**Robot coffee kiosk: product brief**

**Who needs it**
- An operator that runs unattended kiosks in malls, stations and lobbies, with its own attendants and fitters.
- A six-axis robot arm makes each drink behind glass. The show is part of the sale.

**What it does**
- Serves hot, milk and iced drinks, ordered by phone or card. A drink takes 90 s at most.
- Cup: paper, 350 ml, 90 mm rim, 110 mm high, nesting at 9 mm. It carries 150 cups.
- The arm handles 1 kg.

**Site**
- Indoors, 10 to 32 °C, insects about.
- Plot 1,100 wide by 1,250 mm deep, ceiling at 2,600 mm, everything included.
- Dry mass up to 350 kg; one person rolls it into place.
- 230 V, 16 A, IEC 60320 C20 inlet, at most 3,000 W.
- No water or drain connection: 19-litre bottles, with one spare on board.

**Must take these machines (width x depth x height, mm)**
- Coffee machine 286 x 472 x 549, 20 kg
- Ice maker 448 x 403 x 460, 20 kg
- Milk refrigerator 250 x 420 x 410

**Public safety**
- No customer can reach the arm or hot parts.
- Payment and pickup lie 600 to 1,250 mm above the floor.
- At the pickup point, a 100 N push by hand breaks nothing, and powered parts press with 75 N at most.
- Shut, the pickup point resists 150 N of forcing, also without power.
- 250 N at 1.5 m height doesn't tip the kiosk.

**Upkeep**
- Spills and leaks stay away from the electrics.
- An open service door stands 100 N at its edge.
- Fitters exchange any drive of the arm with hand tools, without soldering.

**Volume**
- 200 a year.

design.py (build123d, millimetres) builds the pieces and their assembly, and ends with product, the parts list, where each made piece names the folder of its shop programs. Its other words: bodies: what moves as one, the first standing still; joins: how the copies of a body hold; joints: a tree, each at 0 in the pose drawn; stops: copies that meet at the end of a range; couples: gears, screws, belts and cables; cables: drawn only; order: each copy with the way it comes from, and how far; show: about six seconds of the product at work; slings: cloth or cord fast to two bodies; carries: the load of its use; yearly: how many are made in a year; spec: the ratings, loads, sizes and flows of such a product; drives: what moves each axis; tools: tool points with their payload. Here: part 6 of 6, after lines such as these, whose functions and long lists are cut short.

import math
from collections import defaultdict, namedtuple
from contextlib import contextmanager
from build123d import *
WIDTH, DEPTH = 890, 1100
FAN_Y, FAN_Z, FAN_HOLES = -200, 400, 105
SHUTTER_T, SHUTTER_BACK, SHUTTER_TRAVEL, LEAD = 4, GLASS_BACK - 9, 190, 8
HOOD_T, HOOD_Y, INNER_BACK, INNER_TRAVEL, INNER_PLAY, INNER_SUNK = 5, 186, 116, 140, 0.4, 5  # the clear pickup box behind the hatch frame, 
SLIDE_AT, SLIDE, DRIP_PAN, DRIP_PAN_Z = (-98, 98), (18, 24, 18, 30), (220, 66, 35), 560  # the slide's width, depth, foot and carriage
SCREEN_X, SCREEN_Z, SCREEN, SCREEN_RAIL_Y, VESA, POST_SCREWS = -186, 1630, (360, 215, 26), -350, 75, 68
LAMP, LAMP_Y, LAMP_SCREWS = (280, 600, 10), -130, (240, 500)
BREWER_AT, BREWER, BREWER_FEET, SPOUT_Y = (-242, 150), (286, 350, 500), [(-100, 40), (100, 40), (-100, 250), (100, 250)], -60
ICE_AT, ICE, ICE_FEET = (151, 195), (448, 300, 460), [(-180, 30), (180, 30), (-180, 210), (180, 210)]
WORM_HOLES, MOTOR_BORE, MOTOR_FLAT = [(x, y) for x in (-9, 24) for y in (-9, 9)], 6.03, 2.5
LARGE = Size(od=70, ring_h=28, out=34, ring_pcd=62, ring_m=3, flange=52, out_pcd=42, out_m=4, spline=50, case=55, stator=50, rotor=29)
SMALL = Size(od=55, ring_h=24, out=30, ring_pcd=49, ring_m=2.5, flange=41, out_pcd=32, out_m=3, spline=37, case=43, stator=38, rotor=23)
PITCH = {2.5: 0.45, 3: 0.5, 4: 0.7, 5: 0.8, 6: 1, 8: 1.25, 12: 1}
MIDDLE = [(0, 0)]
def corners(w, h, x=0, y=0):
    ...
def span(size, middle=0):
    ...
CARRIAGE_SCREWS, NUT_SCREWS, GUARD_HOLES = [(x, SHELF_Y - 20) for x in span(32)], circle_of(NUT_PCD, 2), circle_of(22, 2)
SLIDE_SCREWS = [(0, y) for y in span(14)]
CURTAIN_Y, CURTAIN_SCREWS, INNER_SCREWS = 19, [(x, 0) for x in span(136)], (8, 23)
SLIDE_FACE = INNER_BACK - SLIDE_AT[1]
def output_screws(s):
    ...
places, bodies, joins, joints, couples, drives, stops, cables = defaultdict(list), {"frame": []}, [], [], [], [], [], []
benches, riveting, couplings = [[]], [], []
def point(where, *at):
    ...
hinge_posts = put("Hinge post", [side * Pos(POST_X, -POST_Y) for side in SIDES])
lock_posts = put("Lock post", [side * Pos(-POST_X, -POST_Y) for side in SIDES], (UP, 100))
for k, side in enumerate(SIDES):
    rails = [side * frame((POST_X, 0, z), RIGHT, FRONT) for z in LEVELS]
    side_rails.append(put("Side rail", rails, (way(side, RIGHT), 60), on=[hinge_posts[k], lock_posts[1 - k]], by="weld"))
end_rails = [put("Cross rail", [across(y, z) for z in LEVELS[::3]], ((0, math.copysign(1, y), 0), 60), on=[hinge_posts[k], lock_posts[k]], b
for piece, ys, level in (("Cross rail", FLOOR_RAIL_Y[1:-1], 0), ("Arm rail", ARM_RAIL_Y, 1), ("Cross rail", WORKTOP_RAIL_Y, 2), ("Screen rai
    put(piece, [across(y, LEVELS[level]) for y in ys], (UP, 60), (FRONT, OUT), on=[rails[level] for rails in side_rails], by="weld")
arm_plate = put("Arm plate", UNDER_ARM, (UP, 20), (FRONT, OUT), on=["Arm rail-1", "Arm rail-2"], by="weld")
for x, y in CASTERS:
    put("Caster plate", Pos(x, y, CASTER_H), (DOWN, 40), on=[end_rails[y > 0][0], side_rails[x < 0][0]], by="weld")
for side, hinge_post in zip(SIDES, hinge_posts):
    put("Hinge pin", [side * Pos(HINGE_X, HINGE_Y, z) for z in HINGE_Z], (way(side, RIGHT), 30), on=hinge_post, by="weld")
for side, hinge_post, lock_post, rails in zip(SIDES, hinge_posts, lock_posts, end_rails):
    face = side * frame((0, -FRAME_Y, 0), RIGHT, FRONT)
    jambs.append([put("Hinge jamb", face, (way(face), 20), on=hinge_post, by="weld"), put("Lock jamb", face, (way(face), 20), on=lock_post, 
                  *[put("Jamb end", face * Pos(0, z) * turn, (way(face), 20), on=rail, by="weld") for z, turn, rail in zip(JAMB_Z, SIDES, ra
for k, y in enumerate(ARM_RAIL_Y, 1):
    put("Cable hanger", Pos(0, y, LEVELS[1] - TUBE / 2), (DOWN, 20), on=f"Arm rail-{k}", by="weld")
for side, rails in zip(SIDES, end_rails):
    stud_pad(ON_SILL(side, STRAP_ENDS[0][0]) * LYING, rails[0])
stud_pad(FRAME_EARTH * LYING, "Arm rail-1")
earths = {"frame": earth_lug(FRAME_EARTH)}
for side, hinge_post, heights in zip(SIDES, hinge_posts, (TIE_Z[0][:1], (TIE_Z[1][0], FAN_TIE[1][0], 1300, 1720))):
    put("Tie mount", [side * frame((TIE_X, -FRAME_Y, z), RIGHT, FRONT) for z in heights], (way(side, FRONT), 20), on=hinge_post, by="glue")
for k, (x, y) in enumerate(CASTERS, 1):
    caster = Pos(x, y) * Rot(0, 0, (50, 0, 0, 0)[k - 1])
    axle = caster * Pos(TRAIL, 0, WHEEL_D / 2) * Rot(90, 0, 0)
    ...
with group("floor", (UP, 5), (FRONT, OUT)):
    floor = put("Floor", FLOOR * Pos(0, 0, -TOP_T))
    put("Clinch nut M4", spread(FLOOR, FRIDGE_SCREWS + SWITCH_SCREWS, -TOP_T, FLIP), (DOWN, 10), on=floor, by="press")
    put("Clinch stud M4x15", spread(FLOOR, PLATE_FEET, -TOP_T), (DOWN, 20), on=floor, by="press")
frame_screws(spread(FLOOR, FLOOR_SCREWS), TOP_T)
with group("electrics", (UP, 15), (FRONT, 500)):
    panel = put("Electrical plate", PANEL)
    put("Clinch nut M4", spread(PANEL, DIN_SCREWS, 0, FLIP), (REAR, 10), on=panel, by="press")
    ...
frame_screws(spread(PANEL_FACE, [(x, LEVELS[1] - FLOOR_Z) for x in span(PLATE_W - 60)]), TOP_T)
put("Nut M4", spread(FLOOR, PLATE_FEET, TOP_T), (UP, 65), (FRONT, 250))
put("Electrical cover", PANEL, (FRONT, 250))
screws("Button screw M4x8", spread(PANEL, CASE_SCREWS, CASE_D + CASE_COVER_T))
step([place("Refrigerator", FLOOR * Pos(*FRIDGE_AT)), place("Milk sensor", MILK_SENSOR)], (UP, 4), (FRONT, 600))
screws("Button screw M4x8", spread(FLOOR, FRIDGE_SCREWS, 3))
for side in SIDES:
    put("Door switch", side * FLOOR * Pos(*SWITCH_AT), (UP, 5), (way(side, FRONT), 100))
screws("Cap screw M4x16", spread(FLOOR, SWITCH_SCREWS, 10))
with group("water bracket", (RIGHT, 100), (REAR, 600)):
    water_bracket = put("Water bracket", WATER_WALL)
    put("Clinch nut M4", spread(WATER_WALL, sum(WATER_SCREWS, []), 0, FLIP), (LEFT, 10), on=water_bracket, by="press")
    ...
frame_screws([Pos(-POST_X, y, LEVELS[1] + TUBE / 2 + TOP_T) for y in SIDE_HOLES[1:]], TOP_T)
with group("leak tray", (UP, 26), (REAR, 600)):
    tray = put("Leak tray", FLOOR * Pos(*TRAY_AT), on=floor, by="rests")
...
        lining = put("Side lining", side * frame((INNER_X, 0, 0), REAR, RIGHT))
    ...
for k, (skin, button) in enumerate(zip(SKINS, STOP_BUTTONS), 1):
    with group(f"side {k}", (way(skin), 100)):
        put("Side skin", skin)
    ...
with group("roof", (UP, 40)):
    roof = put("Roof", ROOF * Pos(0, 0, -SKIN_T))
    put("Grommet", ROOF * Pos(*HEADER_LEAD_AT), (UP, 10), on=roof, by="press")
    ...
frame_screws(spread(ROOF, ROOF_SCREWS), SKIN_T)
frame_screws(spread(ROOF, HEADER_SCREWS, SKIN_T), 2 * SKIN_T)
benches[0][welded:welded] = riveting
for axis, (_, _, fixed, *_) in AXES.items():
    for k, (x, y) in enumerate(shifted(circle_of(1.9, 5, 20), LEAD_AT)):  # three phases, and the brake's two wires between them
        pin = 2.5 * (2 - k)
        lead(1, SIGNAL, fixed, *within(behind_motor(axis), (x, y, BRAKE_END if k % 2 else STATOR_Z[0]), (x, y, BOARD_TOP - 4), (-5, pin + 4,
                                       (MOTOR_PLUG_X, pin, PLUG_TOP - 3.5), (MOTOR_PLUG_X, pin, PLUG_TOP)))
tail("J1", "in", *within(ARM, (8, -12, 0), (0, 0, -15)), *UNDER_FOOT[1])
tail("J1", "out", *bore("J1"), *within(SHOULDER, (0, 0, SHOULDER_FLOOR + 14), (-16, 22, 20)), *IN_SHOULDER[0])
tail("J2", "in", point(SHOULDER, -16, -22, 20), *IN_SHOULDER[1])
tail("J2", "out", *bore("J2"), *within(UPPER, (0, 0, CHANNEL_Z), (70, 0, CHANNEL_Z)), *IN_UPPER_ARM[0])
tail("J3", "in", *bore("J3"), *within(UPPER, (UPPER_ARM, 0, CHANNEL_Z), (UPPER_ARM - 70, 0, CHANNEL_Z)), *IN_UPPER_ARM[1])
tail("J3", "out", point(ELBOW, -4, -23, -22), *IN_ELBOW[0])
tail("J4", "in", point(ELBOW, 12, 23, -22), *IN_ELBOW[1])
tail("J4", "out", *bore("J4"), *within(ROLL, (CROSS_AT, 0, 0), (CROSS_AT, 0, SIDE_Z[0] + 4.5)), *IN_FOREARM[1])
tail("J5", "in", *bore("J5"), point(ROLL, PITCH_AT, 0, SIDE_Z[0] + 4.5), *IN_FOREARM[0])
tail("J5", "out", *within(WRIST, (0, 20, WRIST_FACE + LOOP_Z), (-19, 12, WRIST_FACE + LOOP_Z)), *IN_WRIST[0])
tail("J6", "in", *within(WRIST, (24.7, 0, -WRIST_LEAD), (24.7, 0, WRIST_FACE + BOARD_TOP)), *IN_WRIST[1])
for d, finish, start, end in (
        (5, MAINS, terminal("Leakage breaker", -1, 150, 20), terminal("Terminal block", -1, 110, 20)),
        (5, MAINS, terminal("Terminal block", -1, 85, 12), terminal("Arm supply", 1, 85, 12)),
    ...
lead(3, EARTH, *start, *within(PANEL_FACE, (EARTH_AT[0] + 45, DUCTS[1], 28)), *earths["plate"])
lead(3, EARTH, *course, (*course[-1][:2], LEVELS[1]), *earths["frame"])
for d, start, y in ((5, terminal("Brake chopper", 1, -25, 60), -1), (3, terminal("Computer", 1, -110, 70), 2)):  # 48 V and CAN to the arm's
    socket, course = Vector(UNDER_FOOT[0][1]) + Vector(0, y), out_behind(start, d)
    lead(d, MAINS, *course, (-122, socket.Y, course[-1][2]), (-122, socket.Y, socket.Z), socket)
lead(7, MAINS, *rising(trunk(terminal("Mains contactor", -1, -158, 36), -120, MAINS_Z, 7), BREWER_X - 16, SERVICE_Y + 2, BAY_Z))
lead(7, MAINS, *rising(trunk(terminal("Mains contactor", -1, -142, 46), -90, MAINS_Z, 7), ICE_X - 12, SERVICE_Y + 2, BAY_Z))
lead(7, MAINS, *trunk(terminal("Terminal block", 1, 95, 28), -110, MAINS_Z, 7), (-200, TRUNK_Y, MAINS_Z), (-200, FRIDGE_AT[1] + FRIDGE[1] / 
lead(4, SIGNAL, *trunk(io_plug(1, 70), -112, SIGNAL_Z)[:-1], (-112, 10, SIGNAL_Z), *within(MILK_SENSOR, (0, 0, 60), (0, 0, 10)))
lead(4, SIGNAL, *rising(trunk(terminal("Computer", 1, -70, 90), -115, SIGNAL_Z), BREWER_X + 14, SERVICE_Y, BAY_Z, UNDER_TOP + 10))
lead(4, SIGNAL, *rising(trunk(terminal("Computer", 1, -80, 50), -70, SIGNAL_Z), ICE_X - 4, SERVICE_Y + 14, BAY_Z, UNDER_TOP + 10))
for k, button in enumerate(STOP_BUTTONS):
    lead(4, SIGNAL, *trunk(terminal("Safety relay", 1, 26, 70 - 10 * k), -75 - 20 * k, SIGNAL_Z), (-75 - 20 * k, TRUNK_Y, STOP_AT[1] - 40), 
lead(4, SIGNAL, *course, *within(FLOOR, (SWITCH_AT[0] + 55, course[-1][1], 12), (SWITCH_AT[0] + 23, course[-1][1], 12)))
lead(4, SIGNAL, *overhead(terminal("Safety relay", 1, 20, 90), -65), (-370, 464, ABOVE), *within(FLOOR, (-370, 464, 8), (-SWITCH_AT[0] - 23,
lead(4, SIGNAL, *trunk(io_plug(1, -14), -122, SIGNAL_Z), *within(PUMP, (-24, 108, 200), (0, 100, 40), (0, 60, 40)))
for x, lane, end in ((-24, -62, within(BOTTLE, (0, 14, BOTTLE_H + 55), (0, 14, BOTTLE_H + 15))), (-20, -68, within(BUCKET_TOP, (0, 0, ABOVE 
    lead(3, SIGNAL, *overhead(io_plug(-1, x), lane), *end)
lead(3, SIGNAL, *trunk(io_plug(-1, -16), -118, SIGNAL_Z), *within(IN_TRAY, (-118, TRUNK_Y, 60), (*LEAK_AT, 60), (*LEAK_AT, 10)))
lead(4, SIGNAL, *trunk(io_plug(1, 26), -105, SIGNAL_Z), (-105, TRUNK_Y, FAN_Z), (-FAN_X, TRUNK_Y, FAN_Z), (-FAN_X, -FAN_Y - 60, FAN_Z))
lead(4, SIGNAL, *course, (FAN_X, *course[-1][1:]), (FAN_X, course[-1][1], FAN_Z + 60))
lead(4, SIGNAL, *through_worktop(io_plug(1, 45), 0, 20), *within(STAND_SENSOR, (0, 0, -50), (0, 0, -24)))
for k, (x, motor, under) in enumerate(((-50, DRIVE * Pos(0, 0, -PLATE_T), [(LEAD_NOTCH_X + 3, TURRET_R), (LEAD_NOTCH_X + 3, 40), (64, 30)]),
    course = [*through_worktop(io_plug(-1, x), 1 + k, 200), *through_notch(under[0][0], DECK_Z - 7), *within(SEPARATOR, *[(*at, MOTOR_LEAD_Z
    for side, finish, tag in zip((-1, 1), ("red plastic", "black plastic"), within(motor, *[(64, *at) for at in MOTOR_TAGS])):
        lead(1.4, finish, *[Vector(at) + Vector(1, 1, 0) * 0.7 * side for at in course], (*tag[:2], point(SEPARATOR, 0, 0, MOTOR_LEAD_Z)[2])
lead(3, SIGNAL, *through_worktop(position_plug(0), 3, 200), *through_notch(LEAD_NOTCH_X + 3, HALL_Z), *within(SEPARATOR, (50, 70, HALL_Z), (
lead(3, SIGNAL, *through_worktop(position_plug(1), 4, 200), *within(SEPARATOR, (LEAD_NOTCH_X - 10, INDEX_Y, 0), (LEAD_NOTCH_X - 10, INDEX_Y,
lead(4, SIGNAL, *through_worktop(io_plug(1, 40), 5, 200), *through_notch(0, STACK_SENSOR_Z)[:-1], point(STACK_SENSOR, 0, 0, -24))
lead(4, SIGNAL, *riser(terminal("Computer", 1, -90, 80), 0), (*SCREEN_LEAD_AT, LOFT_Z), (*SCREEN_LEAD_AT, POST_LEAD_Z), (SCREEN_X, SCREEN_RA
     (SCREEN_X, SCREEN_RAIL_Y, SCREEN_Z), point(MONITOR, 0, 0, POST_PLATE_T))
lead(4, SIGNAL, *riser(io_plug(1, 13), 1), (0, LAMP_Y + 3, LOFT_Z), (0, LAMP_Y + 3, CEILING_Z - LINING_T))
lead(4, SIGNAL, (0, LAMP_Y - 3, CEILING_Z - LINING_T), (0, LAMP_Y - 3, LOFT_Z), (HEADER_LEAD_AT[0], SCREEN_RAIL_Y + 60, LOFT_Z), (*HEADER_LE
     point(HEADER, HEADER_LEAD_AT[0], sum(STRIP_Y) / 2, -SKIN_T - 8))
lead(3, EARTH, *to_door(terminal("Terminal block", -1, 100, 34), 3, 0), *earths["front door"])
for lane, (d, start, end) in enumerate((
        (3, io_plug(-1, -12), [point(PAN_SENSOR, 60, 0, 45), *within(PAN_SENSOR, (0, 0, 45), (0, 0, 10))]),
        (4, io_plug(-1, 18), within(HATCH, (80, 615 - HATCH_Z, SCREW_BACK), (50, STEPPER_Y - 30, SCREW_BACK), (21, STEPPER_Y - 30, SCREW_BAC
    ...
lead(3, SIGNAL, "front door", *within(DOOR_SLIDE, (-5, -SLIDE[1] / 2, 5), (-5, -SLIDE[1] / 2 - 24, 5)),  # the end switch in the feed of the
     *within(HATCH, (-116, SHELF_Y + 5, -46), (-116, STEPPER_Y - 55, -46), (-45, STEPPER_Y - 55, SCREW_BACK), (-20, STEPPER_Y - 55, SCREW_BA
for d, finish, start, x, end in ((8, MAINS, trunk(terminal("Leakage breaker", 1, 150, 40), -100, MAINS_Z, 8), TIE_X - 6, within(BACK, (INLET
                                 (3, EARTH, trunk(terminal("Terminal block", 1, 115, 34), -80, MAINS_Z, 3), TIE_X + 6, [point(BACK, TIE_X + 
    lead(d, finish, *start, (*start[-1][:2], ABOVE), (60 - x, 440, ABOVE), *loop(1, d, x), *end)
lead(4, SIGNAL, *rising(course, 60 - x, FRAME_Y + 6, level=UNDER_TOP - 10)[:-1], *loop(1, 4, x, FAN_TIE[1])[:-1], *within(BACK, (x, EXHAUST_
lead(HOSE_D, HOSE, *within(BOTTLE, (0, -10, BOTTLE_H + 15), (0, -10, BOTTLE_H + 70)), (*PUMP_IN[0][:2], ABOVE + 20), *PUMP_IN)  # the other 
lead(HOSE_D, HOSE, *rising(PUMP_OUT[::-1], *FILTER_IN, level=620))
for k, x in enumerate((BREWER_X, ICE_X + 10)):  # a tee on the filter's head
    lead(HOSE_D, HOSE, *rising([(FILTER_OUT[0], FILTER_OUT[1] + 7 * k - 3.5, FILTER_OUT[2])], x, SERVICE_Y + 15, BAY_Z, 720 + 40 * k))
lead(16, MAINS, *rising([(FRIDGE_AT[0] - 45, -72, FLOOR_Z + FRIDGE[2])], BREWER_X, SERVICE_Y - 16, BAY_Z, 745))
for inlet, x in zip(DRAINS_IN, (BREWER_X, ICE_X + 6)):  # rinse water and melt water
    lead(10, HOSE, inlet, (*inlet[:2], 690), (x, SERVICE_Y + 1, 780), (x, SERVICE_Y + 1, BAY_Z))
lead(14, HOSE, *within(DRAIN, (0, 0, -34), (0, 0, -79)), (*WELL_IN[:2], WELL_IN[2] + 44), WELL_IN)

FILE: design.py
def made(name, material, finish, **words):
    return {name: {"folder": name.lower().replace(" ", "_"), "material": material, "finish": finish, **words}}


def bought(name, sold_as, finish=None, material=None, grams=None, **words):
    known = {"finish": finish, "material": material, "grams": grams}
    return {name: {"bought": sold_as, **{word: value for word, value in known.items() if value}, **words}}


def threads(d, z, at=MIDDLE, male=False, pitch=None):
    return [{"male": male, "d": d, "pitch": pitch or PITCH[d], "from": [x, y, z[0]], "to": [x, y, z[1]]} for x, y in at]


def taught(seconds, *angles, **others):
    """A move of the arm to a taught position, with the cup upright."""
    return {"move": {**dict(zip(AXES, angles)), **others}, "seconds": seconds, "steady": True}


CHARCOAL, PALE, WHITE, PINK, GREY, DARK, CREAM = "#343338 paint", "#c9c8cd paint", "#ececee paint", "#dc72c8 paint", "#7c7a84 paint", "#3f4047 paint", "#ecdcbc plastic"
TUBE_STEEL, SHEET, STAINLESS, ALUMINIUM, POM = "mild steel S235", "steel DC01", "stainless steel 304", "aluminium 6061-T6", "acetal (POM)"
LARGE_GEAR = "strain wave reducer size 20, 100:1, flat unit with crossed roller bearing"
SMALL_GEAR = "strain wave reducer size 14, 80:1, flat unit with crossed roller bearing"
FLANGE_GEAR = "strain wave reducer size 14, 50:1, flat unit with crossed roller bearing"
# The motors are the 200, 100 and 50 W frames, wound for 2000 rpm at 48 V.
STRONG_MOTOR = "frameless servo motor 50x14, 48 V, 0.5 Nm, 0.6 Nm at 2.8 A peak"
LARGE_MOTOR, SMALL_MOTOR = "frameless servo motor 50x08, 48 V, 0.3 Nm, 0.5 Nm at 2.4 A peak", "frameless servo motor 38x06, 48 V, 0.1 Nm, 0.25 Nm at 1.8 A peak"
BRAKE, CASTER, LOCK = "spring-applied brake 41 mm, 24 V 3 W, 0.4 Nm", "levelling caster, wheel 50, bolts 58 x 58, 250 kg", "quarter-turn lock M16 with detent, 14 across its flats"
COFFEE_UNIT = "bean-to-cup coffee machine 230 V 2000 W with thermostat and thermal fuse"
CAM_GEARMOTOR, TURRET_GEARMOTOR = (f"worm gear motor JGY-370, 24 V 6 W, {rpm} rpm" for rpm in (18, 6))
SHUTTER_DRIVE = "sealed NEMA 17 stepper motor 24 V 1.2 A, IP65, with spring-applied brake 0.3 Nm, lead screw Tr8x8 and nut"
INNER_DRIVE = "miniature slide actuator 24 V 8 W, stroke 140, 30 N, with self-locking lead screw and two end switches"
MILK_COOLER = "milk refrigerator 230 V 65 W, 2 to 6 C, with NTC milk probe and level switch"
WATER_FILTER, WASTE_LID = "water filter with wall head and quarter-turn cartridge, 6.35 mm push fittings", "waste water lid with hose openings and float switch 24 V 0.1 W"

product = {
    "name": "Robot coffee kiosk",
    "yearly": 200,
    "pieces": {
        **made("Hinge post", TUBE_STEEL, PALE),
        **made("Lock post", TUBE_STEEL, PALE),
        **made("Side rail", TUBE_STEEL, PALE),
        **made("Cross rail", TUBE_STEEL, PALE),
        **made("Screen rail", TUBE_STEEL, PALE),
        **made("Arm rail", TUBE_STEEL, PALE),
        **made("Caster plate", TUBE_STEEL, PALE),
        **made("Arm plate", TUBE_STEEL, PALE),
        **made("Cable hanger", TUBE_STEEL, PALE),
        **made("Hinge jamb", TUBE_STEEL, PALE),
        **made("Lock jamb", TUBE_STEEL, PALE),
        **made("Jamb end", TUBE_STEEL, PALE),
        **made("Keeper", TUBE_STEEL, CHARCOAL),
        **made("Floor", "galvanised steel DX51D", "zinc steel"),
        **made("Electrical plate", "galvanised steel DX51D", "zinc steel"),
        **made("Electrical cover", "galvanised steel DX51D", "zinc steel"),
        **made("Side skin", SHEET, CHARCOAL),
        **made("Roof", SHEET, CHARCOAL),
        **made("Front skin", SHEET, CHARCOAL),
        **made("Rear skin", SHEET, CHARCOAL),
        **made("Hinge rim", SHEET, CHARCOAL),
        **made("Lock rim", SHEET, CHARCOAL),
        **made("Hinge stile", SHEET, CHARCOAL),
        **made("Lock stile", SHEET, CHARCOAL),
        **made("Door rail", SHEET, CHARCOAL),
        **made("Hinge doubler", TUBE_STEEL, CHARCOAL),
        **made("Ice duct", SHEET, CHARCOAL),
        **made("Header face", SHEET, CHARCOAL),
        **made("Header back", SHEET, CHARCOAL),
        **made("Header band", SHEET, CHARCOAL),
        **made("Stud pad", SHEET, CHARCOAL),
        **made("Worktop", STAINLESS, "stainless steel"),
        **made("Well wall", STAINLESS, "stainless steel"),
        **made("Well floor", STAINLESS, "stainless steel"),
        **made("Pedestal", STAINLESS, "stainless steel"),
        **made("Leak tray", STAINLESS, "stainless steel"),
        **made("Tray end", STAINLESS, "stainless steel"),
        **made("Water bracket", STAINLESS, "stainless steel"),
        **made("Hatch shelf", STAINLESS, "stainless steel"),
        **made("Drip pan", STAINLESS, "stainless steel"),
        **made("Loading fork", STAINLESS, "stainless steel"),
        **made("Shutter carriage", STAINLESS, "stainless steel"),
        **made("Stepper bracket", STAINLESS, "stainless steel"),
        **made("Lock hook", STAINLESS, "stainless steel"),
        **made("Rack foot", STAINLESS, "stainless steel"),
        **made("Rack rod", STAINLESS, "stainless steel"),
        **made("Rack frame", STAINLESS, "stainless steel"),
        **made("Rack hoop", STAINLESS, "stainless steel"),
        **made("Side lining", SHEET, PALE),
        **made("Wall panel", "aluminium 5052-H32", PALE),
        **made("Ceiling", SHEET, PALE),
        **made("Rear lining", SHEET, PALE),
        **made("Stand", SHEET, WHITE),
        **made("Stand cheek", SHEET, WHITE),
        **made("Screen post", TUBE_STEEL, DARK),
        **made("Post plate", TUBE_STEEL, DARK),
        **made("Screen plate", TUBE_STEEL, DARK),
        **made("Hatch frame", "acrylic", "#ea80dc plastic"),
        **made("Sign heart", "acrylic", "#ea80dc plastic"),
        **made("Shutter", "acrylic", "clear"),
        **made("Hood wall", "PC", "clear"),
        **made("Hood roof", "acrylic", "clear"),
        **made("Inner door", "acrylic", "clear"),
        **made("Cup tube", "acrylic", "clear"),
        **made("Turret ring", "acrylic", "clear"),
        **made("Turret lid", "acrylic", "clear"),
        **made("Light strip", "acrylic", CREAM),
        **made("Sign cup", "acrylic", CREAM),
        **made("Sign rim", "acrylic", CREAM),
        **made("Sign lid", "acrylic", CREAM),
        **made("Sign back", ALUMINIUM, "#2e2c2e paint"),
        **made("Shutter rail", POM, "white plastic"),
        **made("Ring gear", POM, "white plastic"),
        **made("Cup seat", POM, "white plastic"),
        **made("Cup tray", POM, "white plastic"),
        **made("Reader recess", POM, "#28282b plastic"),
        **made("Stop dish", POM, "#e8c51c plastic"),
        **made("Glazing clip", "galvanised steel DX51D", "zinc steel"),
        **made("Glazing angle", "galvanised steel DX51D", "zinc steel"),
        **made("Setting block", POM, "#28282b plastic"),
        **made("Cup outlet", "PVC", "#7c7a84 plastic"),
        **made("Turret base", "PVC", "#7c7a84 plastic"),
        **made("Separator base", ALUMINIUM, GREY),
        **made("Cam plate", ALUMINIUM, GREY),
        **made("Deck", ALUMINIUM, GREY),
        **made("Separator housing", "PETG", "#7c7a84 plastic"),
        **made("Cup cam", POM, "white plastic"),  # a food-contact grade
        **made("Drive pinion", ALUMINIUM, "aluminium"),
        **made("Turret hub", ALUMINIUM, "aluminium"),
        **made("Large motor case", ALUMINIUM, "aluminium"),
        **made("Shoulder motor case", ALUMINIUM, "aluminium"),
        **made("Small motor case", ALUMINIUM, "aluminium"),
        **made("Large front plate", ALUMINIUM, "aluminium"),
        **made("Small front plate", ALUMINIUM, "aluminium"),
        **made("Fork clamp", ALUMINIUM, "aluminium"),
        **made("Cup fork", ALUMINIUM, "aluminium"),
        **made("Rotor shaft", "alloy steel 42CrMo4", "steel"),
        **made("Shoulder rotor shaft", "alloy steel 42CrMo4", "steel"),
        **made("Wire tube", STAINLESS, "stainless steel"),
        **made("Shoulder wire tube", STAINLESS, "stainless steel"),
        **made("Base", ALUMINIUM, WHITE),
        **made("Shoulder", ALUMINIUM, WHITE),
        **made("Elbow", ALUMINIUM, WHITE),
        **made("Tool flange", ALUMINIUM, WHITE),
        **made("Upper arm", ALUMINIUM, PALE),
        **made("Forearm", ALUMINIUM, PINK),
        **made("Wrist", ALUMINIUM, PINK),
        **made("Shoulder cap", ALUMINIUM, DARK),
        **made("Elbow cap", ALUMINIUM, DARK),
        **made("Wrist cap", ALUMINIUM, DARK),
        **made("Upper arm cover", "resin", DARK),
        **made("Forearm cover", "resin", DARK),
        **made("Neck", "resin", DARK),
        **made("Visor", "resin", DARK),
        **made("Head", "resin", WHITE),
        **made("Crest", "resin", PINK),
        **made("Driver board", "FR4", "green plastic"),
        **made("IO board", "FR4", "green plastic"),
        **bought("Large circular spline", LARGE_GEAR, "steel", "steel", 330),
        **bought("Large flexspline", LARGE_GEAR, "steel", "steel", 270, threads=threads(LARGE.out_m, (LARGE.out, LARGE.out - 8), output_screws(LARGE))),
        **bought("Large wave generator", LARGE_GEAR, "steel", "steel", 50),
        **bought("Small circular spline", SMALL_GEAR, "steel", "steel", 180),
        **bought("Small flexspline", SMALL_GEAR, "steel", "steel", 145, threads=threads(SMALL.out_m, (SMALL.out, SMALL.out - 8), output_screws(SMALL))),
        **bought("Small wave generator", SMALL_GEAR, "steel", "steel", 25),
        **bought("Flange circular spline", FLANGE_GEAR, "steel", "steel", 180),
        **bought("Flange flexspline", FLANGE_GEAR, "steel", "steel", 145, threads=threads(SMALL.out_m, (SMALL.out, SMALL.out - 8), output_screws(SMALL))),
        **bought("Flange wave generator", FLANGE_GEAR, "steel", "steel", 25),
        **bought("Shoulder stator", STRONG_MOTOR, "copper", "steel", 100),
        **bought("Shoulder rotor", STRONG_MOTOR, "blackened steel", "steel", 38),
        **bought("Large stator", LARGE_MOTOR, "copper", "steel", 70),
        **bought("Large rotor", LARGE_MOTOR, "blackened steel", "steel", 25),
        **bought("Small stator", SMALL_MOTOR, "copper", "steel", 40),
        **bought("Small rotor", SMALL_MOTOR, "blackened steel", "steel", 14),
        **bought("Bearing inner ring", "BEARING 6801"),
        **bought("Bearing outer ring", "BEARING 6801"),
        **bought("Brake", BRAKE, "blackened steel", "steel", 65),
        **bought("Brake disc", BRAKE, "steel", "steel", 7),
        **bought("Motor encoder ring", "target ring 26 mm on a hub with stop lip, for an inductive encoder", "aluminium", "aluminium", 4),
        **bought("Output encoder ring", "target ring 16 x 8 x 2 with stop lip, for an inductive encoder", "aluminium", "aluminium", 1),
        **bought("Encoder head", "head of a dual inductive absolute encoder 40 x 8, 12 V 0.3 W, 17 bit, with flat lead", "green plastic", "FR4", 4),
        **bought("Board spacer", "spacer 5 x 2.7 x 6", "brass", "brass", 0.7),
        **bought("Head spacer", "spacer 5 x 2.7 x 2", "brass", "brass", 0.2),
        **bought("Large face seal", "face lip seal 70 x 79.5 x 2.5, NBR", "black rubber", "rubber NBR", 3),
        **bought("Small face seal", "face lip seal 48 x 66 x 2.5, NBR", "black rubber", "rubber NBR", 3),
        **bought("Shaft seal", "rotary lip seal 55 x 63 x 5, NBR", "black rubber", "rubber NBR", 3),
        **bought("Wear sleeve", "wear sleeve for a 55 mm shaft seal, 10 wide, hard stainless steel, plunge ground to Rz 2", "stainless steel", "stainless steel 304", 4),
        **bought("Tube seal", "rotary lip seal 8 x 12 x 3, NBR", "black rubber", "rubber NBR", 0.4),
        **bought("Tube bush", "dry plastic plain bush 8 x 9 x 5", "grey plastic", "PTFE", 0.1),
        **bought("Bus coupling", "keyed four-pole inline plug and socket, 48 V 13 A, in a self-adhesive clip", "black plastic", "PA6", 3),
        **bought("Foot seal", "ORING 134x2"),
        **bought("Shoulder cap seal", "ORING 77x1.5"),
        **bought("Elbow cap seal", "ORING 65x1.5"),
        **bought("Wrist cap seal", "ORING 53x1.5"),
        **bought("Upper arm seal", "closed-cell EPDM sponge strip 3 x 3, ends bonded", "black rubber", "foam", 1),
        **bought("Forearm seal", "closed-cell EPDM sponge strip 3 x 3, ends bonded", "black rubber", "foam", 0.6),
        **bought("Caster top", CASTER, "zinc steel", "steel", 250),
        **bought("Caster body", CASTER, "#9a9a9c paint", "aluminium", 420),
        **bought("Caster wheel", CASTER, "#8c8c8e plastic", "PA6", 55),
        **bought("Hinge pin", "weld-on hinge 12 x 80, pin half", PALE, "mild steel S235", 42),
        **bought("Hinge socket", "weld-on hinge 12 x 80, socket half", CHARCOAL, "mild steel S235", 28),
        **bought("Lock barrel", LOCK, "black paint", "zinc", 10, threads=threads(16, (0, -9), male=True, pitch=1)),
        **bought("Front lock core", LOCK, "black paint", "zinc", 14, threads=threads(4, (-12.8, -4))),
        **bought("Rear lock core", LOCK, "black paint", "zinc", 10, threads=threads(4, (-12.8, -4))),
        **bought("Door seal", "self-adhesive hollow D seal 8 x 7.5, EPDM sponge", "black rubber", "foam", 80),
        **bought("Duct seal", "push-on EPDM edge seal with a hollow bulb 8 x 7.5", "black rubber", "foam", 50),
        **bought("Door buffer", "conical rubber buffer 15 x 33, M4 female", "black rubber", "rubber EPDM", 7, threads=threads(4, (0, 8))),
        **bought("Door strap", "door check strap of 20 mm polyester webbing, with two eyelets", "black cloth", "fabric", 10, flexible=True),
        **bought("Strap washer", "large washer ISO 7093, 4.3 x 12 x 1", "zinc steel", "steel", 1),
        **bought("Rivet nut", "flush blind rivet nut M4, knurled", "zinc steel", "steel", 1, threads=threads(4, (-3, -10))),
        **bought("Lock nut", "thin panel nut M16x1", "zinc steel", "steel", 3, threads=threads(16, (0, 3), pitch=1)),
        **bought("Window", "toughened glass 834 x 949 x 5, cut for the hatch", "clear", "glass", 9600),
        **bought("Glazing tape", "EPDM foam glazing tape 11 x 1.5", "black rubber", "foam", 12),
        **bought("Stud spacer", "spacer 10 x 4.5 x 4.5", "aluminium", "aluminium", 1),
        **bought("Clip pad", "self-adhesive EPDM foam pad 10 x 50", "black rubber", "foam", 0.3),
        **bought("Glass sleeve", "nylon spacer 7 x 3.2 x 4.5", "white plastic", "PA6", 0.2),
        **bought("Stepper", SHUTTER_DRIVE, "black paint", "steel", 420, threads=threads(3, (0, -5), corners(31, 31))),
        **bought("Lead screw", SHUTTER_DRIVE, "stainless steel", "stainless steel 304", 90),
        **bought("Lead nut", SHUTTER_DRIVE, "brass", "brass", 15, threads=threads(3, (2, 6), NUT_SCREWS)),
        **bought("Door slide", INNER_DRIVE, "aluminium", "aluminium", 150, threads=threads(3, (0, 8), SLIDE_SCREWS)),
        **bought("Slide carriage", INNER_DRIVE, "white plastic", POM, 16,
                 threads=[{"male": False, "d": 3, "pitch": PITCH[3], "from": [0, SLIDE_FACE, SLIDE[2] + z], "to": [0, SLIDE_FACE - 7, SLIDE[2] + z]} for z in INNER_SCREWS]),
        **bought("Photo sensor", "photoelectric sensor M12x1 with background suppression, adjustable to 200 mm, 24 V 0.5 W", "stainless steel", "stainless steel 304", 15, threads=threads(12, (0, -30), male=True)),
        **bought("Hand curtain", "infrared presence curtain 24 V 1 W, with background suppression at 180 mm", "black plastic", "PC", 25),
        **bought("Sensor nut", "sensor nut M12x1", "stainless steel", "stainless steel 304", 4, threads=threads(12, (0, 4))),
        **bought("Shutter switch", "coded safety switch 24 V, two channels and a signal output, 10 mm", "black plastic", "PBT-GF30", 40, threads=threads(4, (0, 18), GUARD_HOLES)),
        **bought("Shutter tag", "coded tag for a safety switch", "black plastic", "PBT-GF30", 8, threads=threads(4, (0, 8), GUARD_HOLES)),
        **bought("Hall switch", "Hall switch for flange mounting, 24 V 0.2 W", "black plastic", "PBT-GF30", 3),
        **bought("Home magnet", "MAGNET 3x2"),
        **bought("Index magnet", "MAGNET 6x3"),
        **bought("Card reader", "card and code reader 24 V 3 W", "#1c1c1e plastic", "ABS", 220, threads=threads(3, (0, 7), corners(40, 88))),
        **bought("Mains inlet", "appliance inlet IEC 60320 C20, 250 V 16 A, with insulating boot", "black plastic", "PA6", 25, threads=threads(3, (0, -4), [(x, 0) for x in span(42)])),
        **bought("Mounting tape", "clear double-sided acrylic foam tape 25 x 1", "clear", "foam", 21),
        **bought("Light bar", "LED light bar 24 V 8 W, 840 mm", "white plastic", "aluminium", 160),
        **bought("Screen", "15.6 inch monitor 24 V 12 W, VESA 75", "#3b3d4a plastic", "ABS", 1600, threads=threads(4, (0, 8), corners(VESA, VESA))),

        **bought("Lamp", "LED panel lamp 24 V 18 W", "#ffffff plastic", "aluminium", 900, threads=threads(4, (0, -7), corners(*LAMP_SCREWS))),
        **bought("Coffee machine", COFFEE_UNIT, "#cfcfd3 paint", "steel", 18500, threads=threads(6, (0, 12), BREWER_FEET)),
        **bought("Coffee display", COFFEE_UNIT, "#4b4b50 plastic", "glass", 200),
        **bought("Bean hopper", COFFEE_UNIT, "#333336 plastic", "copolyester", 300),
        **bought("Hopper lid", COFFEE_UNIT, "#e4e4e6 plastic", "ABS", 100),
        **bought("Drip tray", COFFEE_UNIT, "#808088 plastic", "ABS", 900),
        **bought("Ice maker", "counter-top ice maker and dispenser 230 V 200 W, with auger and serial portion control", "#dcdce0 paint", "steel", 20000, threads=threads(6, (0, 12), ICE_FEET)),
        **bought("Refrigerator", MILK_COOLER, "black paint", "steel", 12000),
        **bought("Milk sensor", MILK_COOLER, "grey plastic", "PP", 20),
        **bought("Water pump", "diaphragm pump 24 V 30 W for drinking water, with pressure switch and check valve", "black plastic", "PP", 700),
        **bought("Water filter", WATER_FILTER, "white plastic", "PP", 700),
        **bought("Filter head", WATER_FILTER, "black plastic", "PP", 200),
        **bought("Water bottle", "water bottle 19 litres", "#a9cdea plastic", "PET", 750),
        **bought("Suction lance", "suction lance for 19 litre bottles, with low level switch 24 V 0.1 W", "white plastic", "PP", 150),
        **bought("Waste bucket", "bucket 18 litres", "white plastic", "PP", 700),
        **bought("Bucket lid", WASTE_LID, "white plastic", "PP", 190),
        **bought("Float switch", WASTE_LID, "white plastic", "PP", 20),
        **bought("Leak sensor", "water leak sensor 24 V 0.2 W", "white plastic", "ABS", 20),
        **bought("Drain", "weld-in drain fitting 20 mm with hose tail", "stainless steel", "stainless steel 304", 40),
        **bought("Fan", "fan 120 x 25, 24 V 3 W", "black plastic", "PBT-GF30", 150, threads=threads(4, (0, -25), corners(FAN_HOLES, FAN_HOLES))),
        **bought("Fan mesh", "filter mesh for a 120 mm fan", "black cloth", "fabric", 5),
        **bought("Low vent mesh", "self-adhesive insect screen 580 x 132", "black cloth", "fabric", 15),
        **bought("High vent mesh", "self-adhesive insect screen 580 x 52", "black cloth", "fabric", 8),
        **bought("Ice vent mesh", "self-adhesive insect screen 304 x 156", "black cloth", "fabric", 9),
        **bought("Door switch", "coded door safety switch 24 V, two channels", "#c0281e plastic", "PBT-GF30", 70),
        **bought("Switch magnet", "coded magnet for a door safety switch", "#c0281e plastic", "PBT-GF30", 45),
        **bought("Stop button", "emergency stop button 22 mm, two NC contacts", "#c0281e plastic", "PA6", 60, threads=threads(22, (0, -14), male=True, pitch=1)),
        **bought("Stop button nut", "panel nut M22x1", "black plastic", "PA6", 3, threads=threads(22, (0, 6), pitch=1)),
        **bought("Earth lug", "ring terminal M4, 2.5 mm2, for the earth wire", "brass", "copper", 1),
        **bought("Earth lock washer", "toothed lock washer DIN 6798 A 4.3", "zinc steel", "spring steel", 0.2),
        **bought("Grommet", "cable grommet 8 x 14", "black rubber", "rubber EPDM", 1),
        **bought("Large grommet", "cable grommet 18 x 24", "black rubber", "rubber EPDM", 2),
        **bought("Service collar", "collar grommet 54 x 60, 10 high", "black rubber", "rubber EPDM", 14),
        **bought("Rear entry", "membrane cable entry plate for 32 leads, IP54", "black rubber", "rubber EPDM", 30),
        **bought("Front entry", "membrane cable entry plate for 9 leads, IP54", "black rubber", "rubber EPDM", 12),
        **bought("Tie mount", "self-adhesive cable tie mount 28 x 28, with tie", "white plastic", "PA6", 3),
        **bought("DIN rail", "mounting rail EN 60715 35 x 7.5, 350 mm", "zinc steel", "steel", 120),
        **bought("Leakage breaker", "circuit breaker C16 with 30 mA residual current trip, 230 V 16 A", "white plastic", "PA6", 200),
        **bought("Terminal block", "terminal block row 230 V 24 A, L N PE", "grey plastic", "PA6", 160),
        **bought("Safety relay", "two-channel safety relay 24 V 2 W, contacts 6 A", "#e8c51c plastic", "PA6", 180),
        **bought("Contactor", "contactor 24 V coil 2 W, 20 A at 48 V DC", "grey plastic", "PA6", 230),
        **bought("Mains contactor", "two-pole contactor 24 V coil 2 W, 25 A at 230 V", "grey plastic", "PA6", 200),
        **bought("Router", "4G router 24 V 5 W", "aluminium", "aluminium", 150),
        **bought("Arm supply", "power supply 230 V to 48 V 10 A", "aluminium", "aluminium", 1500),
        **bought("Arm breaker", "electronic circuit breaker 48 V DC 8 A", "grey plastic", "PA6", 70),
        **bought("Brake chopper", "brake chopper 48 V 100 W with soft start, 1000 uF and resistor", "aluminium", "aluminium", 450),
        **bought("Control supply", "power supply 230 V to 24 V 6.5 A", "aluminium", "aluminium", 650),
        **bought("Computer", "fanless industrial computer 24 V 20 W with CAN", "black paint", "aluminium", 1000),
        **bought("Board standoff", "STANDOFF M3x10"),
        **bought("Cam gearmotor", CAM_GEARMOTOR, "zinc steel", "zinc", 160, threads=threads(3, (0, -6), WORM_HOLES)),
        **bought("Cam motor shaft", CAM_GEARMOTOR, "steel", "steel", 9),
        **bought("Turret gearmotor", TURRET_GEARMOTOR, "zinc steel", "zinc", 160, threads=threads(3, (0, -6), WORM_HOLES)),
        **bought("Turret motor shaft", TURRET_GEARMOTOR, "steel", "steel", 9),
        **bought("Low spacer", "spacer 8 x 4.5 x 36", "aluminium", "aluminium", 4),
        **bought("High spacer", "spacer 8 x 4.5 x 22", "aluminium", "aluminium", 2),
        **bought("Thrust washer", "PTFE thrust washer 6.2 x 18 x 1", "white plastic", "PTFE", 0.5),
        **bought("Glide", "push-in glide button 9 x 1, PTFE", "white plastic", "PTFE", 0.3),
        **bought("Cup", "paper cup 90 mm, 350 ml", "white paper", "paper", 9, prop=True),
        **bought("Front cup stack", "stack of 45 paper cups 90 mm", "white paper", "paper", 405, prop=True),
        **bought("Right cup stack", "stack of 22 paper cups 90 mm", "white paper", "paper", 198, prop=True),
        **bought("Left cup stack", "stack of 19 paper cups 90 mm", "white paper", "paper", 171, prop=True),
        **bought("Rear cup stack", "stack of 28 paper cups 90 mm", "white paper", "paper", 252, prop=True),
        **bought("Set screw", "ISO4026 M3x6"),
        **bought("Port plug", "ISO4026 M3x4 A2", "stainless steel", "stainless steel 304"),
        **bought("Nut M4", "ISO4032 M4"),
        **bought("Nut M6", "ISO4032 M6"),
        **bought("Knurled nut", "DIN466 M4"),
        **bought("Clinch nut M4", "CLINCH M4"),
        **bought("Clinch stud M4x8", "STUD M4x8"),
        **bought("Clinch stud M4x15", "STUD M4x15"),
        **bought("Clinch stud M4x25", "STUD M4x25"),
        **bought("Dowel 3x8", "ISO2338 3x8"),
        **bought("Dowel 4x30", "ISO2338 4x30", "stainless steel", "stainless steel 304"),
        **bought("Dowel 6x30", "ISO2338 6x30", "stainless steel", "stainless steel 304"),
        **bought("Cap screw M2.5x25", "ISO4762 M2.5x25"),
        **bought("Cap screw M2.5x30", "ISO4762 M2.5x30"),
        **bought("Cap screw M3x12", "ISO4762 M3x12"),
        **bought("Cap screw M3x20", "ISO4762 M3x20"),
        **bought("Cap screw M3x30", "ISO4762 M3x30"),
        **bought("Cap screw M3x35", "ISO4762 M3x35"),
        **bought("Cap screw M4x12", "ISO4762 M4x12"),
        **bought("Cap screw M4x16", "ISO4762 M4x16"),
        **bought("Cap screw M4x20", "ISO4762 M4x20"),
        **bought("Cap screw M4x70", "ISO4762 M4x70"),
        **bought("Cap screw M5x45", "ISO4762 M5x45"),
        **bought("Cap screw M6x10", "ISO4762 M6x10"),
        **bought("Cap screw M6x16", "ISO4762 M6x16"),
        **bought("Cap screw M8x35", "ISO4762 M8x35"),
        **bought("Button screw M2.5x8", "ISO7380 M2.5x8 A2", "stainless steel", "stainless steel 304"),
        **bought("Button screw M3x6", "ISO7380 M3x6"),
        **bought("Button screw M3x8", "ISO7380 M3x8 A2", "stainless steel", "stainless steel 304"),
        **bought("Button screw M3x10", "ISO7380 M3x10"),
        **bought("Button screw M3x12", "ISO7380 M3x12"),
        **bought("Button screw M4x6", "ISO7380 M4x6"),
        **bought("Button screw M4x8", "ISO7380 M4x8"),
        **bought("Button screw M4x10", "ISO7380 M4x10"),
        **bought("Button screw M4x12", "ISO7380 M4x12"),
        **bought("Countersunk screw M3x8", "ISO10642 M3x8"),
        **bought("Countersunk screw M4x10", "ISO10642 M4x10"),
    },
    "bodies": bodies, "joins": joins, "joints": joints, "couples": couples, "drives": drives, "stops": stops, "slings": slings, "cables": cables, "order": benches[0],
    "tools": [{"on": "Cup fork-1", "at": CUP_POINT, "payload_kg": 1}],
    "carries": [{"on": ["Cup fork-1"], "newtons": 10}, {"on": ["Cup tray-1"], "newtons": 10}],
    "spec": {"size": [None, DEPTH, 2340], "grams": 280000, "volts": 230, "watts": 3000,
             "flows": [{"of": "water", "bar": 0, "in": point(DRAIN, 0, 0, -2), "out": point(DRAIN, 0, 0, -32), "bore": 8}]},
    # At work the fork comes empty to the outlet and catches the cup 30 mm under it; in the pickup box it is lowered and drawn back, the inner door shuts, and the shutter opens again.
    "show": [
        {"move": {"shutter": SHUTTER_TRAVEL}, "seconds": 1.9, "steady": True},  # the last drink is taken, while the arm waits behind the inner door
        {"move": {"shutter": 0}, "seconds": 1.9, "steady": True},
        taught(0.3, -8.2, 2.7, 20.7, 20.6, 25.2, -13.5),
        taught(0.3, -23.3, -5.1, 38.3, 48.8, 42.7, -23.4, **{"cup drop": 27}),
        taught(0.3, -49, -8.7, 42.2, 83.8, 61.2, -31.2, **{"cup drop": 54}),
        taught(0.5, -93, -7.6, 9.2, 91.3, 67.6, -63.4, **{"cup drop": 99}),
        taught(0.4, -87.2, -20.5, 22.3, 75, 37.8, -59.5, **{"cup drop": 135}),  # under the outlet
        {"move": {"cup drop": 180}, "seconds": 0.5, "steady": True},  # the cams part a cup from the stack
        taught(0.3, -93, -7.6, 9.2, 91.3, 67.6, -63.4),
        taught(0.5, -49, -8.7, 42.2, 83.8, 61.2, -31.2),
        taught(0.3, -23.3, -5.1, 38.3, 48.8, 42.7, -23.4),
        taught(0.3, -8.9, 2.4, 17.4, 42.1, 28.3, -28.4),
        taught(0.3, 9.5, -2.7, -4.3, 56.3, 5.4, -52.3),
        taught(0.3, 25.8, -14.6, -0.6, 69.1, 1, -67),  # under the spout
        {"move": {"inner door": 56}, "seconds": 0.8, "steady": True},  # the drink is poured
        taught(0.4, 43.3, -10.5, -0.1, 78.7, 27.8, -71.8, **{"inner door": 84}),
        taught(0.4, 58.4, -9.9, -0.9, 88.2, 57.9, -75.7, **{"inner door": 112}),
        taught(0.4, 73.6, -10.9, -3.2, 94.9, 88.9, -78.1, **{"inner door": INNER_TRAVEL}),
        taught(0.7, 126.9, -5.5, -5.9, 85.2, 46, -75.6),
        taught(0.3, 137.2, -6.4, -6.4, 80.9, 28.7, -74.8),
        taught(0.3, 138, -5.6, -12.1, 84.4, 27.4, -80.8),  # on the tray in the pickup box
    ],
}
